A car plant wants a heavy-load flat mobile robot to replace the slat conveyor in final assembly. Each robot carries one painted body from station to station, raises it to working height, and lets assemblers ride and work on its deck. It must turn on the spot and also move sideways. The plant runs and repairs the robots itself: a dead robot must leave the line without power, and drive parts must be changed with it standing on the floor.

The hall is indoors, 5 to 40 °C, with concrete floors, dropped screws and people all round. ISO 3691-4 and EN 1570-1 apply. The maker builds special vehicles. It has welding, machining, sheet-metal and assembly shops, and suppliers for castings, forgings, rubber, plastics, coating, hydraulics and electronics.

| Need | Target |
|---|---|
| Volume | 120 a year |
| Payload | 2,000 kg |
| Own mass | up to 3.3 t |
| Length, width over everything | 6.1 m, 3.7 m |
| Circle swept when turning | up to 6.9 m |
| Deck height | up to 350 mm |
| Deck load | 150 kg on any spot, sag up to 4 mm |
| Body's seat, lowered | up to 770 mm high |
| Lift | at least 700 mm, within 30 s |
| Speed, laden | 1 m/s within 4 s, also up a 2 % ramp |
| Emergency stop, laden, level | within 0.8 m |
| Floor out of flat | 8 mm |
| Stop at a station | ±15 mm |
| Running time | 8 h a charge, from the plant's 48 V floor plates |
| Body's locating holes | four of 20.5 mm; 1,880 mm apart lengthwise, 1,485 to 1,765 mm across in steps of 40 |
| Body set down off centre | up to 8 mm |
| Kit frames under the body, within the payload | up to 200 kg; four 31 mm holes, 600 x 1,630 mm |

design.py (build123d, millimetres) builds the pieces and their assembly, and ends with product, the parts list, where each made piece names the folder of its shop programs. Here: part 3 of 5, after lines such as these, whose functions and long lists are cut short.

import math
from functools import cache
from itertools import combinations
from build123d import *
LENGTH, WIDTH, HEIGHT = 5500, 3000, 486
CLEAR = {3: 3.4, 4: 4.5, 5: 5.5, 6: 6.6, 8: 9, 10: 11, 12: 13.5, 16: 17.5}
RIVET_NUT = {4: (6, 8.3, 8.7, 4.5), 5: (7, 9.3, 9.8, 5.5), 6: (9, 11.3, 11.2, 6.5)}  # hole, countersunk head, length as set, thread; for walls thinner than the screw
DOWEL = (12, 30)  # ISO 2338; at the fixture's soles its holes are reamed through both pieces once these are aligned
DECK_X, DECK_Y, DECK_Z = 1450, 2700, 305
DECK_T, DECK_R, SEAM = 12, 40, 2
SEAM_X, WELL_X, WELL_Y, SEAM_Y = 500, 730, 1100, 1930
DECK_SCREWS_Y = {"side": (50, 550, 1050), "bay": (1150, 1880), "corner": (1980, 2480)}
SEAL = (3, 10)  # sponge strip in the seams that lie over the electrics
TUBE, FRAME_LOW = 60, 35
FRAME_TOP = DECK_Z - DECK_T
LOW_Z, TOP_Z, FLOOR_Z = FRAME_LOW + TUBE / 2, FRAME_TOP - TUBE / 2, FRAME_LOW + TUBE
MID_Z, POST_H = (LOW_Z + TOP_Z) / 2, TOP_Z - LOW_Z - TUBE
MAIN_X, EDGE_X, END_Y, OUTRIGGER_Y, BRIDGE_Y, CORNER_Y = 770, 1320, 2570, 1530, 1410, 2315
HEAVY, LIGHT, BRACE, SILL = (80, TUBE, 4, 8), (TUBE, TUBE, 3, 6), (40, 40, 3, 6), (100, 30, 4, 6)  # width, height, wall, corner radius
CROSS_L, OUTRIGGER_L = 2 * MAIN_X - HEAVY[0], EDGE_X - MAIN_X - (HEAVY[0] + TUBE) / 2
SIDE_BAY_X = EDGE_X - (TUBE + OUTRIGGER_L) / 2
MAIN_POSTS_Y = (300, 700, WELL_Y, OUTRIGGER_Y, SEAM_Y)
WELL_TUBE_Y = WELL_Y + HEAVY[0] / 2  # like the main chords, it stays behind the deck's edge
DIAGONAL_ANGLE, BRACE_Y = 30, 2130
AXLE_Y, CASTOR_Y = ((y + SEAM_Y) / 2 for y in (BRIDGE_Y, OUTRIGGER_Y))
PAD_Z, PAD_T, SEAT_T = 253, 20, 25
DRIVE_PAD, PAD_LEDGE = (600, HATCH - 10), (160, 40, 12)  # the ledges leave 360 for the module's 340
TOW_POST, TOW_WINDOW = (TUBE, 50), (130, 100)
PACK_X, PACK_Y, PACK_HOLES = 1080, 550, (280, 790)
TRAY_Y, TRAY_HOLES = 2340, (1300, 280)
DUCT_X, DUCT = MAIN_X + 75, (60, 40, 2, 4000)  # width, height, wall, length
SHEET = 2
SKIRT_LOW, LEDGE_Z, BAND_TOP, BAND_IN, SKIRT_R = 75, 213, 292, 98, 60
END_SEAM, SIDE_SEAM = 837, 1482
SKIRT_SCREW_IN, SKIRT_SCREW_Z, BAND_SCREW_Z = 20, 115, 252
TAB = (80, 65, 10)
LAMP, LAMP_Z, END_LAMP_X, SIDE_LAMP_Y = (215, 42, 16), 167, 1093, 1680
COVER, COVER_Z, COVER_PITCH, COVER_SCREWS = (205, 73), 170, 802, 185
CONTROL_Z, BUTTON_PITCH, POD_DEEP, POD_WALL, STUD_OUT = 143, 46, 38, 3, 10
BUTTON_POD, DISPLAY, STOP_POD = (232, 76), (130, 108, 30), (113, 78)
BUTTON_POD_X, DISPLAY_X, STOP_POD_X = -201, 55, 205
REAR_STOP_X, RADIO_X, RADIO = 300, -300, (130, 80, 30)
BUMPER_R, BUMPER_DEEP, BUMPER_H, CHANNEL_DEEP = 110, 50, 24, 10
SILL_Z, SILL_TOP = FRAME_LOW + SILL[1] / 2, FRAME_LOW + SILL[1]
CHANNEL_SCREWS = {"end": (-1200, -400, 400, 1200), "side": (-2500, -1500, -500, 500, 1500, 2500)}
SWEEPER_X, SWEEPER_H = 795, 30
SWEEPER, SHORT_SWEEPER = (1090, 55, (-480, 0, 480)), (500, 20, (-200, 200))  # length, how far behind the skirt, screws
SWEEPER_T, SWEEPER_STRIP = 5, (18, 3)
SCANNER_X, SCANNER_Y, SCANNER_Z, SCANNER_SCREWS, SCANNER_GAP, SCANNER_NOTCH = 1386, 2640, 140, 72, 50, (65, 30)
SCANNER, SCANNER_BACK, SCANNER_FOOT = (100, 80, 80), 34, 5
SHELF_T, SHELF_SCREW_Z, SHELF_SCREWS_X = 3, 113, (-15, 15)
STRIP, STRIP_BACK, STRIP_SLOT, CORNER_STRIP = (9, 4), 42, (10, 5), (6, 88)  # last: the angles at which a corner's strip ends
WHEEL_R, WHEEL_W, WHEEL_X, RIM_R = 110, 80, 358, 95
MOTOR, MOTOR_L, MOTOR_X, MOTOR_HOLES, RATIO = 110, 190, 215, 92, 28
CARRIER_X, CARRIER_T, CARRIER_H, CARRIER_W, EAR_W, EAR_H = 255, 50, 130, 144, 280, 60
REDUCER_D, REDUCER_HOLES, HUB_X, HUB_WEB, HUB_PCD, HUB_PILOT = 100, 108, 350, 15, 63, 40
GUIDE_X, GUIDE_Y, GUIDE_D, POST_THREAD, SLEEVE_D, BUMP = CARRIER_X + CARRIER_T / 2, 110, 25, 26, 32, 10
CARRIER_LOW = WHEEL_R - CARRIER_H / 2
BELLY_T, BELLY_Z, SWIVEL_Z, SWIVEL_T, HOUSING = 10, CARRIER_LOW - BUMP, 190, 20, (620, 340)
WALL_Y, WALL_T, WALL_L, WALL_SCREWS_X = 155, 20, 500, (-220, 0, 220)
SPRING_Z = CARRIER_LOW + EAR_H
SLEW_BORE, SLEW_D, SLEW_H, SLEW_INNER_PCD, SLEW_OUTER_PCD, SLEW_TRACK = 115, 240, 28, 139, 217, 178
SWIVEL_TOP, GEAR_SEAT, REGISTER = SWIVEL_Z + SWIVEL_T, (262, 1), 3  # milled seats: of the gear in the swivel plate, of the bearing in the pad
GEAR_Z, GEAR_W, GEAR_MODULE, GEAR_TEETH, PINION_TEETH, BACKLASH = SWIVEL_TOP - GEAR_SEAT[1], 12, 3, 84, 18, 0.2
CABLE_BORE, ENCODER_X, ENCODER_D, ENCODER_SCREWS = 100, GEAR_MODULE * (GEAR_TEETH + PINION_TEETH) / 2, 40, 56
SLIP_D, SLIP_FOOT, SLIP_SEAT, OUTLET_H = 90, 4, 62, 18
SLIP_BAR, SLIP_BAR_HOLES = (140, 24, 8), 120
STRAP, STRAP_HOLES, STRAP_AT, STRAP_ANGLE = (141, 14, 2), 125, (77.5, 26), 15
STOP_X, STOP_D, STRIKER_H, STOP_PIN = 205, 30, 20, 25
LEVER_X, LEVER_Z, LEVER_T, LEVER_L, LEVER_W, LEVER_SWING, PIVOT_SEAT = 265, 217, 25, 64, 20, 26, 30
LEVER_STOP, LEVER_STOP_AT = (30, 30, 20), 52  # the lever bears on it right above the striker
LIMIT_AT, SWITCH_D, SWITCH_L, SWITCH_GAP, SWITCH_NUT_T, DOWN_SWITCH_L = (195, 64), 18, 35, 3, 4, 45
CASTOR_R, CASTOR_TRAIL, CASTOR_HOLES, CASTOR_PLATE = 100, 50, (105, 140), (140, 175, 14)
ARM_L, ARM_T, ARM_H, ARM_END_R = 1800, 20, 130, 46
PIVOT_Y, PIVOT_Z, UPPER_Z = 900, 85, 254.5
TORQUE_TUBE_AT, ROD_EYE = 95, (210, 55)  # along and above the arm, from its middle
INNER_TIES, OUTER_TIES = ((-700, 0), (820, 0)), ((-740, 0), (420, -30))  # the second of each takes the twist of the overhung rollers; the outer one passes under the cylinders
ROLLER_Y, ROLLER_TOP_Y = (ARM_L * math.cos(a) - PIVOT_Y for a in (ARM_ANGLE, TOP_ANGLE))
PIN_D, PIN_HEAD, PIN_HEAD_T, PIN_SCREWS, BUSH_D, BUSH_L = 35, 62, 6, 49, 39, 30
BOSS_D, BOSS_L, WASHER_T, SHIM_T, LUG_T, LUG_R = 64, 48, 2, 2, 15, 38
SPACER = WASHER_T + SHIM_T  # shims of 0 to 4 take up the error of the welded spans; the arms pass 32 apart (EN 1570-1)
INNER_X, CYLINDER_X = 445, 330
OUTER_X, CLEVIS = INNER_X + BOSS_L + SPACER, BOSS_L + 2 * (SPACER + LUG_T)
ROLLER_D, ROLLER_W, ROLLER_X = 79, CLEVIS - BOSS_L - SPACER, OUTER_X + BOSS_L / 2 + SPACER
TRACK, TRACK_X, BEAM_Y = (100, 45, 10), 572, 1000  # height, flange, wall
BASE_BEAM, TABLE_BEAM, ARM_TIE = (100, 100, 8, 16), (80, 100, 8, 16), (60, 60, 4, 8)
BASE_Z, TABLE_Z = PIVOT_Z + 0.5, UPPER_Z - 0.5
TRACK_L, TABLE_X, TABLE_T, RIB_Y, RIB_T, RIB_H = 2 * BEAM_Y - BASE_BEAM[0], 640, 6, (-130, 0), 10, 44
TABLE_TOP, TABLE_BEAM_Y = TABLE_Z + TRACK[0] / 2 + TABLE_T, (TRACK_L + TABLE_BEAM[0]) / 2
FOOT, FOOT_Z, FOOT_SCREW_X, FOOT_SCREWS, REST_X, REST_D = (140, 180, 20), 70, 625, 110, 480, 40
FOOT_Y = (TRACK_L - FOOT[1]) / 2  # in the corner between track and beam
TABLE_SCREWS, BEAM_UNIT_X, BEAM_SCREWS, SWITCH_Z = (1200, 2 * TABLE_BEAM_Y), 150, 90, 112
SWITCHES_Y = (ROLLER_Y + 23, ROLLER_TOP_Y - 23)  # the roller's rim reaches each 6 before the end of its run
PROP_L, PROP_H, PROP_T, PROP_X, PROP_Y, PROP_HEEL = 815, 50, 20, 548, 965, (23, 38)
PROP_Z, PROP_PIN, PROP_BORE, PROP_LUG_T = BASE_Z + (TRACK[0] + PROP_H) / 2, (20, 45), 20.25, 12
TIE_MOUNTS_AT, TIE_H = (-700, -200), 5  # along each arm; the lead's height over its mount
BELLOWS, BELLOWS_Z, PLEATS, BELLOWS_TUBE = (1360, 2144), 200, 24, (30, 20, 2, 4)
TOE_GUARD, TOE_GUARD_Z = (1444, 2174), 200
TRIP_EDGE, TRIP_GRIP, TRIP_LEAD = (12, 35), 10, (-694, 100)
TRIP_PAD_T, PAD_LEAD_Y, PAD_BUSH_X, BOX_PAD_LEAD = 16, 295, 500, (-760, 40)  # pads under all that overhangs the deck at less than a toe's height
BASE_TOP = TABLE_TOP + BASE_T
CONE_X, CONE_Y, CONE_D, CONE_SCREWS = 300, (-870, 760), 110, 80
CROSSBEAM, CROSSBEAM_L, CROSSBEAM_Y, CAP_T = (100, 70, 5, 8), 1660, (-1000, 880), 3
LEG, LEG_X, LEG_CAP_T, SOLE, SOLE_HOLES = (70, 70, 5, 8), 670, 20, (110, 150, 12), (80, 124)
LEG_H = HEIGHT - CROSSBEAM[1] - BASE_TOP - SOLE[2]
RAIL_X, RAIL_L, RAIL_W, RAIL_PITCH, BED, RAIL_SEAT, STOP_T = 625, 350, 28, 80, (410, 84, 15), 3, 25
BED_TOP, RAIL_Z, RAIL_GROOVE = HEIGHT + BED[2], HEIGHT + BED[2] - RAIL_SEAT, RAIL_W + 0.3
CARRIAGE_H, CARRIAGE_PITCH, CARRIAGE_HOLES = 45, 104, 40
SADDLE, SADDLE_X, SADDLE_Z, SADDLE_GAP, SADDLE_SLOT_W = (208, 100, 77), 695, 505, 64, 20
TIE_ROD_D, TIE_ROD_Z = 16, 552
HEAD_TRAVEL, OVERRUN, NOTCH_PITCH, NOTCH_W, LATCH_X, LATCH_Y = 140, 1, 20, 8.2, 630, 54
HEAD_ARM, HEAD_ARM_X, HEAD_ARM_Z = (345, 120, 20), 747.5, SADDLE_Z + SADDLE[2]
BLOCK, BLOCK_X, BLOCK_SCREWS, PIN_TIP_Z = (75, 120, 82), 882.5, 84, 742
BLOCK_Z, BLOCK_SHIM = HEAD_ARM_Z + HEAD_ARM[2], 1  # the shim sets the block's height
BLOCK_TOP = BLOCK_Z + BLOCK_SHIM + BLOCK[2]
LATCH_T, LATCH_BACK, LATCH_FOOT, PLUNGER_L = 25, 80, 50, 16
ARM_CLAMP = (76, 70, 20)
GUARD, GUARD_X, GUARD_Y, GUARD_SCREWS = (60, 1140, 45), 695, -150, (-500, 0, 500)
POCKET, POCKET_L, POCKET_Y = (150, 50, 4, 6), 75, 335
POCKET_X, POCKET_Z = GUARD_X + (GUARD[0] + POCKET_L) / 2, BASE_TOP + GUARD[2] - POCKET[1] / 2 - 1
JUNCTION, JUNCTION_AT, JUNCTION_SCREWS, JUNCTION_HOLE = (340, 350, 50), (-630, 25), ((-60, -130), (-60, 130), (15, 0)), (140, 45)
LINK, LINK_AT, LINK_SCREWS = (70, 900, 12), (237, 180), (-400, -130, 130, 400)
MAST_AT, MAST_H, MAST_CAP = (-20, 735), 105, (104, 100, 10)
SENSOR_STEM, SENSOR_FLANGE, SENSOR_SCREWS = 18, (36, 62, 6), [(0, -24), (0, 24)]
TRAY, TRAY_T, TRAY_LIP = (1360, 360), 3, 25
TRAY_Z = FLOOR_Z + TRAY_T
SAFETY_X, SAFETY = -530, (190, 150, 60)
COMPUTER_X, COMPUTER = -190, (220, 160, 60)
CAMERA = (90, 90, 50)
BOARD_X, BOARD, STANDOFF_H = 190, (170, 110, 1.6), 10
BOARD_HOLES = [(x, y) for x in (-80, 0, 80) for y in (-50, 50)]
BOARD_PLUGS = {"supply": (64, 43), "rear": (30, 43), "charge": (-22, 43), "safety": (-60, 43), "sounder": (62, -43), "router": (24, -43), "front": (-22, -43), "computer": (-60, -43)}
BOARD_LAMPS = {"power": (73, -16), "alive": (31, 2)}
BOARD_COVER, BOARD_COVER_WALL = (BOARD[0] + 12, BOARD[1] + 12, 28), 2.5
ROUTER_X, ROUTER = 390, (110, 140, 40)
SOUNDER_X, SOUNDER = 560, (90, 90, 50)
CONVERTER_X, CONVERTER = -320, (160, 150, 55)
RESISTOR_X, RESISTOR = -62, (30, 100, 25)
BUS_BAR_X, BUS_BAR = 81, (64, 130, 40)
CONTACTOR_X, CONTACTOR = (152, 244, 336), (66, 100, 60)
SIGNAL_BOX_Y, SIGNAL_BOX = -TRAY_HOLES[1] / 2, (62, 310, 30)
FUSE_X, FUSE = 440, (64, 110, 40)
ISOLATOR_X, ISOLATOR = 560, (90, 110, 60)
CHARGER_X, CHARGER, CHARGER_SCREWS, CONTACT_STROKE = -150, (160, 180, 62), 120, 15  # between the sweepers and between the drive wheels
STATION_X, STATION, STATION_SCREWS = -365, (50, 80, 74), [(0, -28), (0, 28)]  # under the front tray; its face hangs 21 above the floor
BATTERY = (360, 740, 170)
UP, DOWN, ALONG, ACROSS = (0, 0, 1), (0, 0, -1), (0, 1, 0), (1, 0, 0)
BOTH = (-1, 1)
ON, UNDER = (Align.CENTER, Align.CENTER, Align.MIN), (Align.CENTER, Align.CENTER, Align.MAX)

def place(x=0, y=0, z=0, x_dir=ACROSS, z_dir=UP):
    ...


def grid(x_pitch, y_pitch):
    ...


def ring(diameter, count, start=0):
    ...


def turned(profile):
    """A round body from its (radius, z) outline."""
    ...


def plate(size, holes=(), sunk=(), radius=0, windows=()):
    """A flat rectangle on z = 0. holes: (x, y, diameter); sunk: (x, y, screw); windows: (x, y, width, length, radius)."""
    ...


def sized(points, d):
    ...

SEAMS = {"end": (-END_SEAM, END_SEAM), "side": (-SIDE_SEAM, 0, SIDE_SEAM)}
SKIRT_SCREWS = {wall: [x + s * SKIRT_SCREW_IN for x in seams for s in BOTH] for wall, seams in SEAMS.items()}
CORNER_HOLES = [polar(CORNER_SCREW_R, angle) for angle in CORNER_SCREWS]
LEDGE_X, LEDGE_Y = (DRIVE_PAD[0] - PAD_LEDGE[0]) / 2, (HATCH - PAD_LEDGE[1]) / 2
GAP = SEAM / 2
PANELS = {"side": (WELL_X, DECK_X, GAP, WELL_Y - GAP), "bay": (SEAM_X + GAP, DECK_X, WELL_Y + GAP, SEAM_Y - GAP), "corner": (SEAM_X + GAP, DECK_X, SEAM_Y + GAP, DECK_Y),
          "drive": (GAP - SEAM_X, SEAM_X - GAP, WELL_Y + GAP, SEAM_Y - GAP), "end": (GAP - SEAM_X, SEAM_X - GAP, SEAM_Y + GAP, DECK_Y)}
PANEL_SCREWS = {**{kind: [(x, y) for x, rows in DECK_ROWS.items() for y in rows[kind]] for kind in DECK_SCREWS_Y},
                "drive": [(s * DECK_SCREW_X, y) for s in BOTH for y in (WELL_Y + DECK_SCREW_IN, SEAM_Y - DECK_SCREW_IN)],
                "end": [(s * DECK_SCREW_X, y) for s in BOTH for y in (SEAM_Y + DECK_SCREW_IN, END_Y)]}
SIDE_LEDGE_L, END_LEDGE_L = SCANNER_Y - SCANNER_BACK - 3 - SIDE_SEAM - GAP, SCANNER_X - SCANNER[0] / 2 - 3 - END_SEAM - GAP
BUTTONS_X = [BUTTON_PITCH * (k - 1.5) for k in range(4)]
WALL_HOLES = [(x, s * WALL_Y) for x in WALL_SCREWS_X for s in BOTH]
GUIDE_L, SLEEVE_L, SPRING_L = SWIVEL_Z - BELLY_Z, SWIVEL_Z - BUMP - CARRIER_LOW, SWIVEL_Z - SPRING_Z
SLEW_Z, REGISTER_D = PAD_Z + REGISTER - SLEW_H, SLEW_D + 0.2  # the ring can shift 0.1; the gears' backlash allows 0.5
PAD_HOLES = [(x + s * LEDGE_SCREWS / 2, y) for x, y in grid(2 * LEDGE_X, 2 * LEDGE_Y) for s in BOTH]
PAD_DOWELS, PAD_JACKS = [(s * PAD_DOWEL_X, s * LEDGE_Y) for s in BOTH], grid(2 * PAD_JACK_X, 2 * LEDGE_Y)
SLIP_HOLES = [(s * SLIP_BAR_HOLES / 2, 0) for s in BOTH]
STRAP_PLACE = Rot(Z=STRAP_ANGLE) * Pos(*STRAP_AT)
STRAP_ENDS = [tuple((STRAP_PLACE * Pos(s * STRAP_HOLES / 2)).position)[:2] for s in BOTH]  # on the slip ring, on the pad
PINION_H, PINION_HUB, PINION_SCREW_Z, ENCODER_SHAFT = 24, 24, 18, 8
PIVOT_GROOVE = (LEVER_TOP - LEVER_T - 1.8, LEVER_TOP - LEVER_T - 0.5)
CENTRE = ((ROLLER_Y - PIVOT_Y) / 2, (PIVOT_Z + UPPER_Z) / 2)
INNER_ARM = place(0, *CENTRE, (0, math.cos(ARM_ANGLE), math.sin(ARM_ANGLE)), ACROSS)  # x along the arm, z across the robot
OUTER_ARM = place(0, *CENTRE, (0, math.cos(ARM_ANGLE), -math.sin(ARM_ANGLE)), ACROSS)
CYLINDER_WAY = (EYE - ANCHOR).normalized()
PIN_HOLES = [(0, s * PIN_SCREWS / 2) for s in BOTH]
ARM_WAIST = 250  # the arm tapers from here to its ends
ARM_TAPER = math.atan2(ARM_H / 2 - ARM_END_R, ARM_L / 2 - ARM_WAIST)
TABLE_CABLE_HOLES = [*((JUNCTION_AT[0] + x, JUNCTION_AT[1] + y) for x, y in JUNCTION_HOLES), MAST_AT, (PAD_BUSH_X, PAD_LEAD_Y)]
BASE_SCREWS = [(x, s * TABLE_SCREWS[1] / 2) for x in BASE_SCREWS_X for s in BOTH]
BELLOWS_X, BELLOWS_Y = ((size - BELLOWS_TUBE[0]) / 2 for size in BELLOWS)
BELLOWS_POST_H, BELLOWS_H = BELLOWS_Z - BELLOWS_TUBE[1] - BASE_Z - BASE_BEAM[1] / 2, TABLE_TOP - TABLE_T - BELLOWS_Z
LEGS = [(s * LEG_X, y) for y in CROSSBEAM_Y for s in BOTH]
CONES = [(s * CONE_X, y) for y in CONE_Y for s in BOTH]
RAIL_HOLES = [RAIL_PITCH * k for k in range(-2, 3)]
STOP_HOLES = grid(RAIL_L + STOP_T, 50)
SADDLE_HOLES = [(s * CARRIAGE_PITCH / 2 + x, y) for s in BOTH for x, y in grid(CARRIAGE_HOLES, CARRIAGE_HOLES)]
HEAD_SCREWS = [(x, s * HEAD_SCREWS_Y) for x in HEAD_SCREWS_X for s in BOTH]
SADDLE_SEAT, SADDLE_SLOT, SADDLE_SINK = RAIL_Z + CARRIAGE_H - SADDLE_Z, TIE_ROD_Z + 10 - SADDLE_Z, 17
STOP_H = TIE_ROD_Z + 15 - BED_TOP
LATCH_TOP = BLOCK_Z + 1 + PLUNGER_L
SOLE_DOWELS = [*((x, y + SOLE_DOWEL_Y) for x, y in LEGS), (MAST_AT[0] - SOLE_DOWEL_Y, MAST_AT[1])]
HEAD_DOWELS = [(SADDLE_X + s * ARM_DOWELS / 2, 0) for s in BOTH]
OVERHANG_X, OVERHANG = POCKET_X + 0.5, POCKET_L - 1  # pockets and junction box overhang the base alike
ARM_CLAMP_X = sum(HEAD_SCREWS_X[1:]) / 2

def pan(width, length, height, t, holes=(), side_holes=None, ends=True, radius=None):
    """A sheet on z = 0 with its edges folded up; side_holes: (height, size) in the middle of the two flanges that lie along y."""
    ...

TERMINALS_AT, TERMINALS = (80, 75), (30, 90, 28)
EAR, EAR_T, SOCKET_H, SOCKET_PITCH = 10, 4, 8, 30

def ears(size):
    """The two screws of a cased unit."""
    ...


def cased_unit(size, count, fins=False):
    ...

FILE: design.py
# Each unit: size of its case, sockets, fins
UNITS = {"Safety controller": (SAFETY, 12, False), "Computer": (COMPUTER, 3, True), "Floor camera": (CAMERA, 1, False), "Board cover": (BOARD_COVER, 0, False), "Router": (ROUTER, 7, False),
         "Sounder": (SOUNDER, 1, False), "Converter": (CONVERTER, 2, True), "Precharge resistor": (RESISTOR, 2, False), "Bus bar": (BUS_BAR, 8, False), "Contactor": (CONTACTOR, 6, False),
         "Main fuse": (FUSE, 6, False), "Isolator": (ISOLATOR, 5, False), "Signal box": (SIGNAL_BOX, 20, False), "Height sensor": ((40, BEAM_SCREWS - 2 * EAR, 30), 1, False)}
MANIFOLD = (60, BEAM_SCREWS - 2 * EAR, 45)
FRONT_UNITS = [("Safety controller", SAFETY_X), ("Computer", COMPUTER_X), ("Floor camera", 0), ("Board cover", BOARD_X), ("Router", ROUTER_X), ("Sounder", SOUNDER_X)]
REAR_UNITS = [("Safety controller", SAFETY_X), ("Converter", CONVERTER_X), ("Precharge resistor", RESISTOR_X), ("Floor camera", 0), ("Bus bar", BUS_BAR_X), *(("Contactor", x) for x in CONTACTOR_X),
              ("Main fuse", FUSE_X), ("Isolator", ISOLATOR_X)]
CHARGER_HOLES = [(CHARGER_X, s * CHARGER_SCREWS / 2) for s in BOTH]


def make_unit(name):
    return cased_unit(*UNITS[name])


def make_isolator():
    with BuildPart() as isolator:
        add(make_unit("Isolator"))
        with Locations(Pos(0, -ISOLATOR[1] / 2, CONTROL_Z - TRAY_Z) * Rot(X=90)):
            Hole(4.03, 26)
    return isolator.part


def make_isolator_handle():
    """The knob lies on the pod's floor; its extension shaft reaches in to the tray."""
    tip = TRAY_Y + ISOLATOR[1] / 2 - 25 - DECK_Y + SHEET + POD_DEEP
    with BuildPart() as handle:
        add(turned([(0, tip), (4, tip), (4, -10), (11, -10), (11, 0.5), (24, 0.5), (24, 8), (0, 8)]))
        with BuildSketch(Plane.XY.offset(8)):
            SlotOverall(44, 12)
        extrude(amount=20)
    return handle.part


def make_terminal_strip():
    return cased_unit(TERMINALS, 0)


def make_manifold():
    return cased_unit(MANIFOLD, 0)


def tray(units, more):
    holes = [*sized(grid(*TRAY_HOLES), CLEAR[6]), (0, 0, 70), *((x + i, j, RIVET_NUT[5]) for name, x in units for i, j in ears(UNITS[name][0])),
             *((j, SIGNAL_BOX_Y, CLEAR[5]) for _, j in ears(SIGNAL_BOX)), *more]
    return pan(TRAY[1], TRAY[0], TRAY_LIP, TRAY_T, [(-y, x, d) for x, y, d in holes], ends=False)


def make_front_tray():
    return tray(FRONT_UNITS, [*((BOARD_X + x, y, 3) for x, y in BOARD_HOLES), *((STATION_X + x, y, CLEAR[5]) for x, y in STATION_SCREWS), (STATION_X, 0, 26)])


def make_rear_tray():
    return tray(REAR_UNITS, [*sized(CHARGER_HOLES, CLEAR[6]), (CHARGER_X, 0, 30)])


def make_pack_tray():
    return pan(BATTERY[0] + 40, PACK_HOLES[1] + 60, TRAY_LIP, TRAY_T, sized(grid(*PACK_HOLES), CLEAR[6]), ends=False)


def make_cable_duct():
    w, h, wall, length = DUCT
    with BuildPart() as duct:
        Box(length, w, h, align=ON)
        with Locations((0, 0, wall)):
            Box(length, w - 2 * wall, h, align=ON, mode=Mode.SUBTRACT)
        with Locations(*[(s * PACK_Y + y * PACK_HOLES[1] / 2, 0) for s in BOTH for y in BOTH]):
            Hole(CLEAR[6] / 2)
    return duct.part


PACK_PLUGS = [(-110, BATTERY[1] / 2 + 25, 70), (-40, BATTERY[1] / 2 + 25, 70)]


def pack_foot():
    return plate((PACK_HOLES[0] + 40, PACK_HOLES[1] + 40, EAR_T), sized(grid(*PACK_HOLES), CLEAR[6]), radius=8)


def make_battery():
    with BuildPart() as battery:
        add(pack_foot())
        with BuildSketch():
            RectangleRounded(*BATTERY[:2], 8)
        extrude(amount=BATTERY[2])
        for spot in PACK_PLUGS:
            with Locations(Pos(*spot) * Rot(X=90)):
                Cylinder(18, 25, align=ON)
        with Locations(*[(0, s * 250, BATTERY[2]) for s in BOTH]):  # grips
            Box(130, 40, 40, mode=Mode.SUBTRACT)
    return battery.part


PUMP_Z, PUMP_PORT, PUMP_PLUGS = 92, (110, 60, 70), [(-60, -300, 120), (-95, 0, 120)]


def make_power_pack():
    """Motor, valve block and tank in a row."""
    with BuildPart() as pack:
        add(pack_foot())
        Box(170, 110, 170, align=ON)
        with Locations(Pos(0, 55, PUMP_Z) * Rot(X=-90)):
            add(turned([(0, 0), (78, 0), (78, 290), (63, 305), (0, 305)]))
        with Locations(Pos(0, -55, PUMP_Z) * Rot(X=90)):
            add(turned([(0, 0), (65, 0), (65, 230), (55, 240), (0, 240)]))
        with Locations((PUMP_PORT[0] - 8, PUMP_PORT[1], PUMP_PORT[2])):
            Box(46, 80, 40, align=(Align.CENTER, Align.MAX, Align.CENTER))
        for x, y, z in PUMP_PLUGS:
            with Locations((x + 10, y, z)):
                Box(50, 50, 36, align=(Align.CENTER, Align.MIN, Align.CENTER))
    return pack.part


CONTACTS_X = (-45, 45)


def make_charging_block():
    with BuildPart() as block:
        Box(*CHARGER, align=UNDER)
        with Locations(*[(x, 0, -CHARGER[2]) for x in CONTACTS_X]):
            Box(24.4, 80.4, 6, align=ON, mode=Mode.SUBTRACT)
            with Locations((0, 0, 6)):
                Box(34.4, 90.4, CONTACT_STROKE + 4.5, align=ON, mode=Mode.SUBTRACT)
        with GridLocations(0, CHARGER_SCREWS, 1, 2):
            Hole(3, 16)
    return block.part


def make_charging_contact():
    """A sprung shoe that hangs 10 above the floor, and rides up onto a ramped floor plate 18 high."""
    with BuildPart() as contact:
        with Locations((0, 0, -CONTACT_STROKE)):
            Box(50, CHARGER[1] - 10, 8, align=UNDER)
            chamfer(contact.edges().filter_by(Axis.X).group_by(Axis.Z)[0], 5)
            Box(24, 80, CONTACT_STROKE + 6, align=ON)
        with Locations((0, 0, 6)):
            Box(34, 90, 4, align=ON)
    return contact.part


def make_station_sensor():
    """It hangs from the tray, through which its socket stands, and reads the coded tags that are let into a station's floor."""
    with BuildPart() as sensor:
        with BuildSketch():
            RectangleRounded(*STATION[:2], 5)
        extrude(amount=-STATION[2])
        with Locations(*STATION_SCREWS):
            Hole(2.5, 12)
        Cylinder(11, TRAY_T + SOCKET_H, align=ON)
    return sensor.part


def make_board_cover():
    """The board's plugs close its windows; its two service lamps show through sight holes."""
    (w, l, h), wall = BOARD_COVER, BOARD_COVER_WALL
    with BuildPart() as cover:
        add(make_unit("Board cover"))
        with BuildSketch():
            RectangleRounded(w - 2 * wall, l - 2 * wall, 5 - wall)
        extrude(amount=h - wall, mode=Mode.SUBTRACT)
        with BuildSketch(Plane.XY.offset(h)):
            with Locations(*BOARD_PLUGS.values()):
                RectangleRounded(18, 18, 2)
            with Locations(*BOARD_LAMPS.values()):
                Circle(2)
        extrude(amount=-wall, mode=Mode.SUBTRACT)
    return cover.part


def make_io_board():
    return plate(BOARD, sized(BOARD_HOLES, 3.2), radius=3)


def make_standoff():
    with BuildPart() as standoff:
        with BuildSketch():
            RegularPolygon(2.75, 6, major_radius=False)
        extrude(amount=STANDOFF_H)
        Cylinder(1.5, 6, align=UNDER)
        with Locations((0, 0, STANDOFF_H)):
            Cylinder(1.5, 7, align=UNDER, mode=Mode.SUBTRACT)
    return standoff.part


# ---------------------------------------------------------------- Where each copy stands

FLIP = Rot(X=180)


def twice(*places):
    """Those places, then the same half a turn round."""
    return [turn * at for turn in (Location(), Rot(Z=180)) for at in places]


def within(frames, *places):
    return [frame * at for frame in frames for at in places]


def spots(points, z=0, turn=Location()):
    return [Pos(x, y, z) * turn for x, y in points]


def upright(x, y, z=MID_Z):
    return place(x, y, z, UP, ALONG)


def outward(side, x, y, z):
    """On one side of the robot, with z pointing away from its middle and y up."""
    return place(side * x, y, z, (0, side, 0), (side, 0, 0))


def panel_place(kind, sx, sy):
    x0, x1, y0, y1 = PANELS[kind]
    return Pos(sx * (x0 + x1) / 2, sy * (y0 + y1) / 2, FRAME_TOP)

FRONT, RIGHT = place(0, SHEET - DECK_Y, 0, ACROSS, (0, -1, 0)), outward(1, DECK_X - SHEET, 0, 0)
WALLS = {"end": twice(FRONT), "side": twice(RIGHT)}
SILL_FACE = WIDTH / 2 - BUMPER_DEEP - DECK_X + SHEET
CORNER_TURN = {(1, 1): 0, (-1, 1): 90, (-1, -1): 180, (1, -1): 270}
SIDE_SKIRTS = within(WALLS["side"], *(Pos(s * SIDE_SEAM / 2) for s in BOTH))
COVERS = within(SIDE_SKIRTS, *(Pos(s * COVER_PITCH / 2, COVER_Z, SHEET) for s in BOTH))
LAMPS = twice(FRONT * Pos(END_LAMP_X, LAMP_Z), RIGHT * Pos(-SIDE_LAMP_Y, LAMP_Z)) + twice(FRONT * Pos(-END_LAMP_X, LAMP_Z), Rot(Z=180) * RIGHT * Pos(SIDE_LAMP_Y, LAMP_Z))
BUTTON_AT, DISPLAY_AT, RADIO_AT = FRONT * Pos(BUTTON_POD_X, CONTROL_Z), FRONT * Pos(DISPLAY_X, CONTROL_Z), WALLS["end"][1] * Pos(RADIO_X, CONTROL_Z)
STOP_PODS = [wall * Pos(x, CONTROL_Z) * Rot(Z=90) for wall, xs in zip(WALLS["end"], ((STOP_POD_X,), (REAR_STOP_X, ISOLATOR_X))) for x in xs]
BUTTONS = [BUTTON_AT * Pos(x, 0, -POD_DEEP) for x in BUTTONS_X]
*STOPS, HANDLE = within(STOP_PODS, Pos(Z=-POD_DEEP))
STUDS = [at * Pos(s * (size[0] / 2 + STUD_OUT)) * FLIP
         for at, size in [*((at, LAMP) for at in LAMPS), (BUTTON_AT, BUTTON_POD), (DISPLAY_AT, DISPLAY), *((at, STOP_POD[::-1]) for at in STOP_PODS), (RADIO_AT, RADIO)] for s in BOTH]
BUMPER_CORNERS = [Pos(i * (WIDTH / 2 - BUMPER_R), j * (LENGTH / 2 - BUMPER_R), SILL_Z) * Rot(Z=turn) for (i, j), turn in CORNER_TURN.items()]
SWEEPERS = {kind: within(WALLS["end"], *(Pos(s * SWEEPER_X, FRAME_LOW, -kind[1]) for s in BOTH)) for kind in (SWEEPER, SHORT_SWEEPER)}
SCANNERS = twice(Pos(SCANNER_X, SCANNER_Y, SCANNER_Z))
MODULES = twice(Pos(0, -AXLE_Y))
SIDES = within(MODULES, *twice(Location()))
AXLES = within(SIDES, outward(1, 0, 0, WHEEL_R))
POSTS = within(SIDES, *(Pos(GUIDE_X, s * GUIDE_Y) for s in BOTH))
PINIONS = within(MODULES, Pos(-ENCODER_X, 0, SWIVEL_TOP + 1) * Rot(Z=180 + 180 / PINION_TEETH))
CASTORS = spots(grid(2 * SIDE_BAY_X, 2 * CASTOR_Y))
LOWER, UPPER, LOW_ROLLER, HIGH_ROLLER = (-PIVOT_Y, PIVOT_Z), (-PIVOT_Y, UPPER_Z), (ROLLER_Y, PIVOT_Z), (ROLLER_Y, UPPER_Z)


def pivots(x, *points):
    return [outward(s, x, *point) for point in points for s in BOTH]


def clevis(x):
    """The -x faces of the four lugs that stand either side of x and -x."""
    return [s * x + offset for s in BOTH for offset in (-CLEVIS / 2, CLEVIS / 2 - LUG_T)]


INNER_FACE, OUTER_FACE = INNER_X - BOSS_L / 2, OUTER_X - BOSS_L / 2
PINS = {"Pivot pin": [*pivots(INNER_X - CLEVIS / 2, LOWER), *pivots(CYLINDER_X - CLEVIS / 2, (PIVOT_Y, PIVOT_Z)), *(INNER_ARM * Pos(*ROD_EYE, s * (CYLINDER_X - CLEVIS / 2)) * Rot(X=90 - 90 * s) for s in BOTH),
                      *pivots(OUTER_FACE, LOW_ROLLER), *pivots(OUTER_X - CLEVIS / 2, UPPER)],
        "Centre pin": pivots(INNER_FACE, CENTRE), "Roller pin": pivots(INNER_FACE, HIGH_ROLLER)}
BUSH_BOSSES = pivots(INNER_FACE, LOWER) + pivots(OUTER_FACE, CENTRE, UPPER)
CYLINDERS = [place(s * CYLINDER_X, PIVOT_Y, PIVOT_Z, CYLINDER_WAY, (0, CYLINDER_WAY.Z, -CYLINDER_WAY.Y)) for s in BOTH]
BEAM_UNITS = [Pos(s * BEAM_UNIT_X, s * BEAM_Y, BASE_Z + BASE_BEAM[1] / 2) * Rot(Z=90) for s in BOTH]
HEADS = [Pos(0, y) * Rot(Z=90 - 90 * s) for y in CROSSBEAM_Y for s in BOTH]
LATCHES = [outward(-1, -s * LATCH_X - LATCH_T / 2, y, 0) for y in CROSSBEAM_Y for s in BOTH]
PLUNGERS = [Pos(s * LATCH_X, y - LATCH_Y, LATCH_TOP) for y in CROSSBEAM_Y for s in BOTH]
SOLES = [*spots(LEGS, BASE_TOP), Pos(*MAST_AT, BASE_TOP) * Rot(Z=90)]
BOX = Pos(*JUNCTION_AT, BASE_TOP)
TRAYS = twice(Pos(0, -TRAY_Y, TRAY_Z))
PACKS = spots(grid(2 * PACK_X, 2 * PACK_Y), TRAY_Z)
LOW_TRACK_SWITCHES = [outward(-1, TRACK_X - TRACK[2] + 0.5, y, SWITCH_Z) for y in SWITCHES_Y]
SWIVEL_SWITCHES = within(MODULES, *(Pos(LIMIT_AT[0], s * LIMIT_AT[1]) for s in BOTH))
ROLLERS = pivots(ROLLER_X, LOW_ROLLER, HIGH_ROLLER)
TRACKS = [outward(-1, -TRACK_X, 0, BASE_Z), *(outward(s, -TRACK_X, 0, TABLE_Z) for s in BOTH), outward(1, -TRACK_X, 0, BASE_Z)]
SPACED = [*pivots(INNER_FACE, LOWER), *pivots(OUTER_FACE, LOWER, CENTRE), *ROLLERS, *pivots(OUTER_FACE, UPPER), *pivots(ROLLER_X, UPPER)]  # the outer faces of the gaps that take washer and shims
PROPS = twice(outward(1, PROP_X - PROP_T / 2, -PROP_Y, PROP_Z))
POCKETS = [Pos(POCKET_X, s * POCKET_Y, POCKET_Z) * Rot(Z=90 - 90 * s) for s in BOTH]
POCKET_LOW = POCKET_Z - POCKET[1] / 2
LEAD_Z, LEAD_ON_ARM = UPPER_Z - 26, 20  # where the fixture's lead lies in the table's track and on the outer arm


def on_inner_arm(x, above=0):
    """On the upper edge of the left inner arm's front half."""
    if x > -ARM_WAIST:
        return INNER_ARM * Pos(x, ARM_H / 2 + above, -INNER_X) * Rot(X=-90)
    return INNER_ARM * Pos(-ARM_WAIST, ARM_H / 2, -INNER_X) * Rot(Z=math.degrees(ARM_TAPER)) * Pos(x + ARM_WAIST, above) * Rot(X=-90)


CASED = [*((name, tray_at * Pos(x)) for tray_at, units in zip(TRAYS, (FRONT_UNITS, REAR_UNITS)) for name, x in units),
         *(("Signal box", tray_at * Pos(0, SIGNAL_BOX_Y) * Rot(Z=-90)) for tray_at in TRAYS), ("Height sensor", BEAM_UNITS[0])]

AT = {
    # Frame
    "Main low chord": twice(place(MAIN_X, 0, LOW_Z, ALONG)),
    "Edge low chord": twice(place(EDGE_X, 0, LOW_Z, ALONG)),
    "End low chord": twice(place(0, -END_Y, LOW_Z)),
    "Cross tube": twice(place(0, -WELL_TUBE_Y, LOW_Z)) + twice(place(0, -BRIDGE_Y, TOP_Z)),
    "Tray bearer": twice(*(place(0, s * TRAY_HOLES[1] / 2 - TRAY_Y, LOW_Z) for s in BOTH)),
    "Pack bearer": twice(*(place(SIDE_BAY_X, s * PACK_Y + i * PACK_HOLES[1] / 2, LOW_Z) for s in BOTH for i in BOTH)),
    "Corner brace": twice(Pos(SIDE_BAY_X, BRACE_Y, LOW_Z) * Rot(Z=45), Pos(SIDE_BAY_X, -BRACE_Y, LOW_Z) * Rot(Z=-45) * FLIP),
    "Lift seat": twice(*(Pos(CROSS_L / 2 - 75, s * FOOT_Y, FOOT_Z - SEAT_T) for s in BOTH)),
    "Post": twice(*(upright(MAIN_X, s * y) for y in (*MAIN_POSTS_Y, END_Y) for s in BOTH), *(upright(EDGE_X, s * y) for y in (PACK_Y, WELL_Y, CASTOR_Y, CORNER_Y) for s in BOTH),
                  upright(EDGE_X, 0), upright(EDGE_X - 3, -END_Y), upright(0, WELL_TUBE_Y)),
    "Scanner post": twice(upright(EDGE_X, END_Y)),
    "Tow post": [upright(0, END_Y - TOW_POST[1] / 2)],
    "Diagonal": twice(*(outward(-1, s * MAIN_X, (a + b) / 2, MID_Z) * Rot(Z=-DIAGONAL_ANGLE) for a, b in zip(MAIN_POSTS_Y, MAIN_POSTS_Y[1:4]) for s in BOTH)),
    "Main top chord": twice(place(MAIN_X, 0, TOP_Z, ALONG)),
    "Edge top chord": twice(place(EDGE_X, 0, TOP_Z, ALONG)),
    "End top chord": twice(place(0, -END_Y, TOP_Z)),
    "Well cross tube": twice(place(0, -WELL_TUBE_Y, TOP_Z)),
    "Seam cross tube": twice(place(0, -SEAM_Y, TOP_Z)),
    "Outrigger": twice(place(SIDE_BAY_X, 0, TOP_Z), *(place(SIDE_BAY_X, s * y, TOP_Z) for y in (WELL_Y, OUTRIGGER_Y, SEAM_Y, CORNER_Y) for s in BOTH)),
    "Pad ledge": within(MODULES, *twice(Pos(LEDGE_X, LEDGE_Y, PAD_Z - PAD_LEDGE[2]), Pos(LEDGE_X, -LEDGE_Y, PAD_Z) * FLIP)),
    "Castor pad": within(CASTORS, Pos(Z=PAD_Z)),
    "Side sill": twice(place(EDGE_X + (TUBE + SILL[0]) / 2, 0, SILL_Z, ALONG)),
    "End sill": twice(place(0, -END_Y - (TUBE + SILL[0]) / 2, SILL_Z)),
    "Sill corner": within(BUMPER_CORNERS, Pos(Z=-BUMPER_H / 2)),
    "Skirt tab": [wall * Pos(x, SILL_TOP + TAB[1] / 2, -TAB[2]) for kind in WALLS for wall in WALLS[kind] for x in SEAMS[kind]],
    # Deck
    "Side panel": twice(*(panel_place("side", 1, s) for s in BOTH)),
    "Bay panel": twice(*(panel_place("bay", 1, s) for s in BOTH)),
    "Right corner panel": twice(panel_place("corner", 1, 1)),
    "Left corner panel": twice(panel_place("corner", -1, 1)),
    "Drive panel": twice(panel_place("drive", 1, 1)),
    "End panel": twice(panel_place("end", 1, 1)),
    "Seam seal": within(twice(panel_place("end", 1, 1)), *(Pos(s * SEAM_X, 0, (DECK_T - SEAL[1]) / 2) for s in BOTH)),
    "Deck screw": twice(*(Pos(x, s * y, DECK_Z) for kind in DECK_SCREWS_Y for x, y in PANEL_SCREWS[kind] for s in BOTH), *spots(PANEL_SCREWS["drive"] + PANEL_SCREWS["end"], DECK_Z)),
    # Skirts, controls, bumper
    "Front skirt": WALLS["end"][:1],
    "Rear skirt": WALLS["end"][1:],
    "Side skirt": SIDE_SKIRTS,
    "Right corner skirt": WALLS["end"],
    "Ledge": twice(Pos(DECK_X, -DECK_Y, LEDGE_Z) * FLIP),
    "Corner band": within(WALLS["end"], Pos(Z=-BAND_IN)),
    "Left corner skirt": WALLS["end"],
    "Scanner ledge": twice(Pos(DECK_X - (BAND_IN + SHEET) / 2, SIDE_SEAM + GAP + SIDE_LEDGE_L / 2, LEDGE_Z - SHEET))[::-1],
    "End ledge": twice(Pos(END_SEAM + GAP + END_LEDGE_L / 2, DECK_Y - (BAND_IN + SHEET) / 2, LEDGE_Z - SHEET))[::-1],
    "End band": within(WALLS["end"], Pos(-END_SEAM, 0, -BAND_IN)),
    "Side band": within(WALLS["side"], Pos(SIDE_SEAM, 0, -BAND_IN))[::-1],
    **{name: [wall * Pos(x, y, z) for kind in WALLS for wall in WALLS[kind] for x in SKIRT_SCREWS[kind]] for name, y, z in (("Skirt screw", SKIRT_SCREW_Z, SHEET), ("Band screw", BAND_SCREW_Z, SHEET - BAND_IN))},
    "Side cover": COVERS,
    "Cover screw": within(COVERS, *(Pos(s * COVER_SCREWS / 2, 0, SHEET) for s in BOTH)),
    "Signal lamp": LAMPS,
    "Button pod": [BUTTON_AT],
    "Display": [DISPLAY_AT],
    "Radio": [RADIO_AT],
    "Stop pod": STOP_PODS,
    "Weld stud": STUDS,
    "Stud nut": within(STUDS, Pos(Z=POD_WALL)),
    "Mode button": BUTTONS[:1],
    "Key switch": BUTTONS[1:2],
    "Start button": BUTTONS[2:3],
    "Reset button": BUTTONS[3:],
    "Stop button body": STOPS,
    "Stop button head": STOPS,
    "Button nut": within([*BUTTONS, *STOPS], Pos(Z=-POD_WALL) * FLIP),
    "End channel": within(WALLS["end"], Pos(0, SILL_Z, SILL_FACE)),
    "Side channel": within(WALLS["side"], Pos(0, SILL_Z, SILL_FACE)),
    "Channel screw": [wall * Pos(x, SILL_Z, SILL_FACE + 4) for kind in WALLS for wall in WALLS[kind] for x in CHANNEL_SCREWS[kind]],
    "End bumper": within(WALLS["end"], Pos(0, SILL_Z, SILL_FACE)),
    "Side bumper": within(WALLS["side"], Pos(0, SILL_Z, SILL_FACE)),
    "End contact strip": within(WALLS["end"], Pos(0, SILL_Z, SILL_FACE + STRIP_BACK)),
    "Side contact strip": within(WALLS["side"], Pos(0, SILL_Z, SILL_FACE + STRIP_BACK)),
    "Bumper corner": BUMPER_CORNERS,
    "Corner contact strip": BUMPER_CORNERS,
    "Corner screw": within(BUMPER_CORNERS, *spots(CORNER_HOLES, BUMPER_H / 2)),
    "Sweeper": SWEEPERS[SWEEPER],
    "Short sweeper": SWEEPERS[SHORT_SWEEPER],
    "Sweeper strip": within(SWEEPERS[SWEEPER], Pos(0, -SWEEPER_T) * Rot(X=90)),
    "Short sweeper strip": within(SWEEPERS[SHORT_SWEEPER], Pos(0, -SWEEPER_T) * Rot(X=90)),
    "Sweeper screw": [at * Pos(x, -SWEEPER_T - SWEEPER_STRIP[1]) * Rot(X=90) for kind, places in SWEEPERS.items() for at in places for x in kind[2]],
    "Scanner shelf": within(SCANNERS, Pos(Z=-SHELF_T)),
    "Shelf screw": twice(*(Pos(EDGE_X + x, END_Y + TUBE / 2 + SHELF_T, SHELF_SCREW_Z) * Rot(X=-90) for x in SHELF_SCREWS_X)),
    "Laser scanner": SCANNERS,
    "Scanner screw": within(SCANNERS, *(Pos(s * SCANNER_SCREWS / 2, 0, SCANNER_FOOT) for s in BOTH)),
    # Drive modules and castors
    "Drive pad": within(MODULES, Pos(Z=PAD_Z)),
    "Lever stop": within(MODULES, *(Pos(LEVER_X, 0, PAD_Z - LEVER_STOP[2]) * Rot(Z=-s * LEVER_SWING) * Pos(-LEVER_STOP_AT, s * (LEVER_W + LEVER_STOP[1]) / 2) for s in BOTH)),
    "Pad screw": within(MODULES, *spots(PAD_HOLES, PAD_Z + PAD_T)),
    "Pad dowel": within(MODULES, *spots(PAD_DOWELS, PAD_Z - PAD_LEDGE[2])),
    "Swivel plate": within(MODULES, Pos(Z=SWIVEL_Z)),
    "Housing wall": within(SIDES, place(0, WALL_Y + WALL_T / 2, BELLY_Z + GUIDE_L / 2, ACROSS, (0, -1, 0))),
    "Belly plate": within(MODULES, Pos(Z=BELLY_Z) * FLIP),
    "Wall screw": within(MODULES, *spots(WALL_HOLES, BELLY_Z - BELLY_T, FLIP)),
    "Wall top screw": within(MODULES, *spots(WALL_HOLES, SWIVEL_TOP)),
    "Guide post": within(POSTS, Pos(Z=BELLY_Z)),
    "Upper post screw": within(POSTS, Pos(Z=SWIVEL_TOP)),
    "Lower post screw": within(POSTS, Pos(Z=BELLY_Z - BELLY_T) * FLIP),
    "Wheel spring": within(POSTS, Pos(Z=SPRING_Z)),
    "Guide sleeve": within(POSTS, Pos(Z=CARRIER_LOW)),
    "Wheel carrier": within(AXLES, Pos(Z=CARRIER_X)),
    "Reducer case": AXLES,
    "Reducer input": AXLES,
    "Reducer output": AXLES,
    "Reducer screw": within(AXLES, *spots(grid(REDUCER_HOLES, REDUCER_HOLES), CARRIER_X + CARRIER_T)),
    "Servo motor": AXLES,
    "Motor rotor": AXLES,
    "Motor screw": within(AXLES, *spots(grid(MOTOR_HOLES, MOTOR_HOLES), MOTOR_X - 12, FLIP)),
    "Wheel hub": within(AXLES, Pos(Z=HUB_X)),
    "Tyre": within(AXLES, Pos(Z=HUB_X)),
    "Wheel screw": within(AXLES, *spots(ring(HUB_PCD, 8), HUB_X + HUB_WEB)),
    "Ring gear": within(MODULES, Pos(Z=GEAR_Z)),
    "Slewing inner ring": within(MODULES, Pos(Z=SLEW_Z)),
    "Slewing outer ring": within(MODULES, Pos(Z=SLEW_Z)),
    "Inner ring screw": within(MODULES, *spots(ring(SLEW_INNER_PCD, 12), SLEW_Z + SLEW_H - 8.6)),
    "Outer ring screw": within(MODULES, *spots(ring(SLEW_OUTER_PCD, 12, 15), PAD_Z + PAD_T)),
    "Striker": within(MODULES, Pos(-STOP_X, 0, SWIVEL_TOP)),
    "Lever pivot": within(MODULES, Pos(LEVER_X, 0, PAD_Z + PAD_T)),
    "Stop lever": within(MODULES, Pos(LEVER_X, 0, LEVER_Z)),
    "Lever circlip": within(MODULES, Pos(LEVER_X, 0, PAD_Z + PAD_T + PIVOT_GROOVE[0] + 0.05)),
    "Slip ring rotor": within(MODULES, Pos(Z=SWIVEL_Z)),
    "Slip ring stator": within(MODULES, Pos(Z=SWIVEL_Z)),
    "Slip ring bar": within(MODULES, Pos(Z=SWIVEL_Z - SLIP_BAR[2])),
    "Slip ring screw": within(MODULES, *spots(SLIP_HOLES, SWIVEL_Z - SLIP_BAR[2], FLIP)),
    "Rotor screw": within(MODULES, Pos(Z=SWIVEL_Z + SLIP_SEAT)),
    "Slip ring strap": within(MODULES, Pos(Z=PAD_Z + PAD_T) * STRAP_PLACE),
    "Strap screw": within(MODULES, *spots(STRAP_ENDS, PAD_Z + PAD_T + STRAP[2])),
    "Swivel encoder": within(MODULES, Pos(-ENCODER_X, 0, PAD_Z + PAD_T)),
    "Encoder screw": within(MODULES, *(Pos(-ENCODER_X, s * ENCODER_SCREWS / 2, PAD_Z + PAD_T + 4) for s in BOTH)),
    "Encoder shaft": PINIONS,
    "Encoder pinion": PINIONS,
    "Pinion screw": within(PINIONS, Pos(ENCODER_SHAFT / 2 + 7.5, 0, PINION_SCREW_Z) * Rot(Y=90)),
    "Limit switch": within(SWIVEL_SWITCHES, Pos(Z=SWIVEL_TOP + STRIKER_H + SWITCH_GAP)) + LOW_TRACK_SWITCHES[1:],
    "Down switch": LOW_TRACK_SWITCHES[:1],
    "Switch nut": within(SWIVEL_SWITCHES, Pos(Z=PAD_Z) * FLIP) + [outward(-1, TRACK_X, y, SWITCH_Z) for y in SWITCHES_Y],
    "Castor plate": CASTORS,
    "Castor fork": CASTORS,
    "Castor wheel": within(CASTORS, Pos(0, CASTOR_TRAIL, CASTOR_R) * Rot(Y=90)),
    "Castor screw": within(CASTORS, *spots(grid(*CASTOR_HOLES), PAD_Z + PAD_T)),
    "Castor nut": within(CASTORS, *spots(grid(*CASTOR_HOLES), PAD_Z - CASTOR_PLATE[2], FLIP)),
    # Lift
    "Track": TRACKS[:3],
    "Switch track": TRACKS[3:],
    "Base beam": twice(Pos(0, -BEAM_Y, BASE_Z)),
    "Base foot": twice(*(Pos(TRACK_X + FOOT[0] / 2, s * FOOT_Y, FOOT_Z) for s in BOTH)),
    "Foot screw": twice(*(Pos(FOOT_SCREW_X, s * FOOT_Y + i * FOOT_SCREWS / 2, FOOT_Z + FOOT[2]) for s in BOTH for i in BOTH)),
    "Rest post": spots(grid(2 * REST_X, 2 * TABLE_BEAM_Y), BASE_Z + BASE_BEAM[1] / 2),
    "Service prop": PROPS,
    "Prop lug": within(PROPS, *(Pos(Z=z) for z in ((PROP_T - PROP_PIN[1]) / 2, (PROP_T + PROP_PIN[1]) / 2 - PROP_LUG_T))),
    "Prop pin": within(PROPS, Pos(Z=(PROP_T - PROP_PIN[1]) / 2)),
    "Bellows post": [upright(x, y, BASE_Z + (BASE_BEAM[1] + BELLOWS_POST_H) / 2) for x, y in grid(2 * BELLOWS_X, 2 * BEAM_Y)],
    "Bellows side tube": twice(place(BELLOWS_X, 0, BELLOWS_Z - BELLOWS_TUBE[1] / 2, ALONG)),
    "Bellows end tube": twice(Pos(0, -BELLOWS_Y, BELLOWS_Z - BELLOWS_TUBE[1] / 2)),
    "Bellows": [Pos(Z=BELLOWS_Z)],
    "Lug": [*(outward(1, x, *LOWER) for x in clevis(INNER_X)), *(outward(1, x, PIVOT_Y, PIVOT_Z) * Rot(Z=180) for x in clevis(CYLINDER_X)), *(outward(1, x, *UPPER) for x in clevis(OUTER_X))],
    "Scissor arm": [arm * Pos(Z=s * x - ARM_T / 2) for arm, x in ((INNER_ARM, INNER_X), (OUTER_ARM, OUTER_X)) for s in BOTH],
    "Torque tube": [INNER_ARM * Pos(TORQUE_TUBE_AT) * Rot(Y=90)],
    "Inner tie": [INNER_ARM * Pos(*at) * Rot(Y=90) for at in INNER_TIES],
    "Outer tie": [OUTER_ARM * Pos(*at) * Rot(Y=90) for at in OUTER_TIES],
    "Rod lug": [INNER_ARM * Pos(*ROD_EYE, x) for x in clevis(CYLINDER_X)],
    "Bush boss": BUSH_BOSSES,
    "Pivot bush": within(BUSH_BOSSES, Pos(Z=(BOSS_L - BUSH_L) / 2)) + within(ROLLERS, Pos(Z=(ROLLER_W - BUSH_L) / 2)),
    "Pin boss": pivots(INNER_FACE, CENTRE) + pivots(OUTER_FACE, LOW_ROLLER),
    "Roller boss": pivots(INNER_FACE, HIGH_ROLLER),
    **PINS,
    "Pin screw": within([at for pins in PINS.values() for at in pins], *spots(PIN_HOLES, -PIN_HEAD_T, FLIP)),
    "Thrust washer": within(SPACED, Pos(Z=-WASHER_T - 0.05)),
    "Shim pack": within(SPACED, Pos(Z=0.1 - SPACER)),
    "Track roller": ROLLERS,
    "Tie mount": [*(on_inner_arm(x) for x in TIE_MOUNTS_AT), *(OUTER_ARM * Pos(x, LEAD_ON_ARM, -OUTER_X - ARM_T / 2) * FLIP for x in TIE_MOUNTS_AT), *(outward(1, TRACK[2] - TRACK_X, y, LEAD_Z) for y in TIE_MOUNTS_AT)],
    "Cylinder barrel": CYLINDERS,
    "Cylinder rod": CYLINDERS,
    "Table beam": twice(Pos(0, -TABLE_BEAM_Y, TABLE_Z)),
    "Table rib": [place(0, y + RIB_T / 2, TABLE_TOP - TABLE_T, ACROSS, (0, -1, 0)) for y in RIB_Y],
    "Table cover": [Pos(Z=TABLE_TOP - TABLE_T)],
    "Trip edge": [Pos(Z=TOE_GUARD_Z + TRIP_GRIP - TRIP_EDGE[1])],
    "Cable bush": [*spots([*TABLE_CABLE_HOLES[:2], TABLE_CABLE_HOLES[3]], TABLE_TOP), Pos(*MAST_AT, TABLE_TOP - TABLE_T) * FLIP, *spots(TABLE_CABLE_HOLES[:2], BASE_TOP + SHEET)],
    "Lead sleeve": [Pos(*TRIP_LEAD, TABLE_TOP) * FLIP, *spots([TRIP_LEAD, BOX_PAD_LEAD], BASE_TOP), *(Pos(POCKET_X, s * PAD_LEAD_Y, POCKET_LOW) for s in BOTH)],
    "Table screw": spots(grid(*TABLE_SCREWS), TABLE_TOP),
    # Fixture
    "Fixture base": [Pos(Z=TABLE_TOP)],
    "Base screw": spots(BASE_SCREWS, BASE_TOP),
    "Locating cone": spots(CONES, BASE_TOP),
    "Cone screw": within(spots(CONES, BASE_TOP + 12), *(Pos(s * CONE_SCREWS / 2) for s in BOTH)),
    "Sole": SOLES,
    "Sole screw": within(SOLES, *spots(grid(*SOLE_HOLES), SOLE[2])) + [Pos(LINK_AT[0], LINK_AT[1] + y, BASE_TOP + LINK[2]) for y in LINK_SCREWS],
    "Sole dowel": spots(SOLE_DOWELS, BASE_TOP + SOLE[2] - DOWEL[1]),
    "Front leg": [upright(x, y, BASE_TOP + SOLE[2] + LEG_H / 2) for x, y in LEGS[:2]],
    "Rear leg": [upright(x, y, BASE_TOP + SOLE[2] + (LEG_H - LEG_CAP_T) / 2) for x, y in LEGS[2:]],
    "Leg cap": spots(LEGS[2:], HEIGHT - CROSSBEAM[1] - LEG_CAP_T),
    "Crossbeam": [Pos(0, y, HEIGHT - CROSSBEAM[1] / 2) for y in CROSSBEAM_Y],
    "Beam cap": within(HEADS, outward(1, CROSSBEAM_L / 2 - CAP_T, 0, HEIGHT - CROSSBEAM[1] / 2)),
    "Rail bed": within(HEADS, Pos(RAIL_X, 0, HEIGHT)),
    "Head rail": within(HEADS, Pos(RAIL_X, 0, RAIL_Z)),
    "Rail screw": within(HEADS, *(Pos(RAIL_X + x, 0, RAIL_Z + 14) for x in RAIL_HOLES)),
    "Head carriage": within(HEADS, *(Pos(SADDLE_X + s * CARRIAGE_PITCH / 2, 0, RAIL_Z) for s in BOTH)),
    "End stop": within(HEADS, *(Pos(RAIL_X + s * (RAIL_L + STOP_T) / 2, 0, BED_TOP) for s in BOTH)),
    "End stop screw": within(HEADS, *(Pos(RAIL_X + x, y, BED_TOP + STOP_H) for x, y in STOP_HOLES)),
    "Tie rod": within(HEADS, outward(1, RAIL_X - RAIL_L / 2, 0, TIE_ROD_Z)),
    "Tie rod screw": within(HEADS, *(Pos(RAIL_X) * outward(s, RAIL_L / 2 + STOP_T, 0, TIE_ROD_Z) for s in BOTH)),
    "Saddle": within(HEADS, Pos(SADDLE_X, 0, SADDLE_Z)),
    "Saddle screw": within(HEADS, *(Pos(SADDLE_X + x, y, HEAD_ARM_Z - SADDLE_SINK) for x, y in SADDLE_HOLES)),
    "Head arm": within(HEADS, Pos(HEAD_ARM_X, 0, HEAD_ARM_Z)),
    "Arm dowel": within(HEADS, *spots(HEAD_DOWELS, HEAD_ARM_Z - DOWEL[1] / 2)),
    "Sunk arm screw": within(HEADS, *spots(HEAD_SCREWS[:2], BLOCK_Z)),
    "Arm clamp": within(HEADS, Pos(ARM_CLAMP_X, 0, BLOCK_Z)),
    "Arm screw": within(HEADS, *spots(HEAD_SCREWS[2:], BLOCK_Z + ARM_CLAMP[2])),
    "Block dowel": within(HEADS, Pos(BLOCK_X, 0, HEAD_ARM_Z)),
    "Block shim": within(HEADS, Pos(BLOCK_X, 0, BLOCK_Z)),
    "Support block": within(HEADS, Pos(BLOCK_X, 0, BLOCK_Z + BLOCK_SHIM)),

    "Block screw": within(HEADS, *(Pos(BLOCK_X, s * BLOCK_SCREWS / 2, HEAD_ARM_Z) * FLIP for s in BOTH)),
    "Body pin": within(HEADS, Pos(BLOCK_X, 0, BLOCK_TOP)),
    "Latch bracket": LATCHES,
    "Plunger body": PLUNGERS,
    "Plunger pin": PLUNGERS,
    "Side guard": [Pos(GUARD_X, GUARD_Y, BASE_TOP)],
    "Guard screw": [Pos(GUARD_X, GUARD_Y + y, BASE_TOP + GUARD[2]) for y in GUARD_SCREWS],
    "Fork pocket": POCKETS,
    "Pocket pad": [Pos(OVERHANG_X, s * POCKET_Y, POCKET_LOW - TRIP_PAD_T) for s in BOTH],
    "Centre link": [Pos(*LINK_AT, BASE_TOP)],
    "Sensor mast": [upright(*MAST_AT, BASE_TOP + SOLE[2] + MAST_H / 2)],
    "Mast cap": [Pos(*MAST_AT, BASE_TOP + SOLE[2] + MAST_H)],
    "Body sensor": [Pos(*MAST_AT, BASE_TOP + SOLE[2] + MAST_H + MAST_CAP[2])],
    "Sensor screw": within([Pos(*MAST_AT, BASE_TOP + SOLE[2] + MAST_H + MAST_CAP[2])], *spots(SENSOR_SCREWS, SENSOR_FLANGE[2])),
    "Junction box": [BOX],
    "Box pad": [Pos(-OVERHANG_X, JUNCTION_AT[1], BASE_TOP - TRIP_PAD_T)],
    "Box screw": within([BOX], *spots(JUNCTION_SCREWS, SHEET)),
    "Terminal strip": [BOX * Pos(*TERMINALS_AT, SHEET)],
    "Strip nut": within([BOX * Pos(*TERMINALS_AT)], *spots(ears(TERMINALS), 0, FLIP)),
    "Junction lid": [BOX * Pos(Z=JUNCTION[2]) * FLIP],
    "Lid screw": [BOX * outward(s, JUNCTION[0] / 2, 0, JUNCTION[2] / 2) for s in BOTH],
    # Towing eye
    "Eye bolt": [place(0, END_Y + TOW_POST[1] / 2, CONTROL_Z, ACROSS, ALONG)],
    # Electrics
    "Front tray": [TRAYS[0] * Pos(Z=-TRAY_T) * Rot(Z=-90)],
    "Rear tray": [TRAYS[1] * Pos(Z=-TRAY_T) * Rot(Z=-90)],
    "Pack tray": within(PACKS, Pos(Z=-TRAY_T)),
    "Cable duct": twice(place(DUCT_X, 0, FLOOR_Z, ALONG)),
    "Tray screw": within(TRAYS, *spots(grid(*TRAY_HOLES))) + twice(*(Pos(DUCT_X, s * PACK_Y + i * PACK_HOLES[1] / 2, FLOOR_Z + DUCT[2]) for s in BOTH for i in BOTH)),
    "Battery": PACKS[:3],
    "Power pack": PACKS[3:],
    "Pack screw": within(PACKS, *spots(grid(*PACK_HOLES), EAR_T)),
    **{kind: [at for name, at in CASED if name == kind] for kind in UNITS},
    "Isolator handle": [HANDLE],
    "Manifold": BEAM_UNITS[1:],
    **{screw_name: [at * Pos(x, y, EAR_T) for name, at in units for x, y in ears(UNITS[name][0])] for screw_name, units in (("Case screw", CASED[:-3]), ("Signal box screw", CASED[-3:-1]))},
    "Unit screw": within(BEAM_UNITS, *spots(ears(MANIFOLD), EAR_T)) + within([BOX * Pos(*TERMINALS_AT, SHEET)], *spots(ears(TERMINALS), EAR_T)),
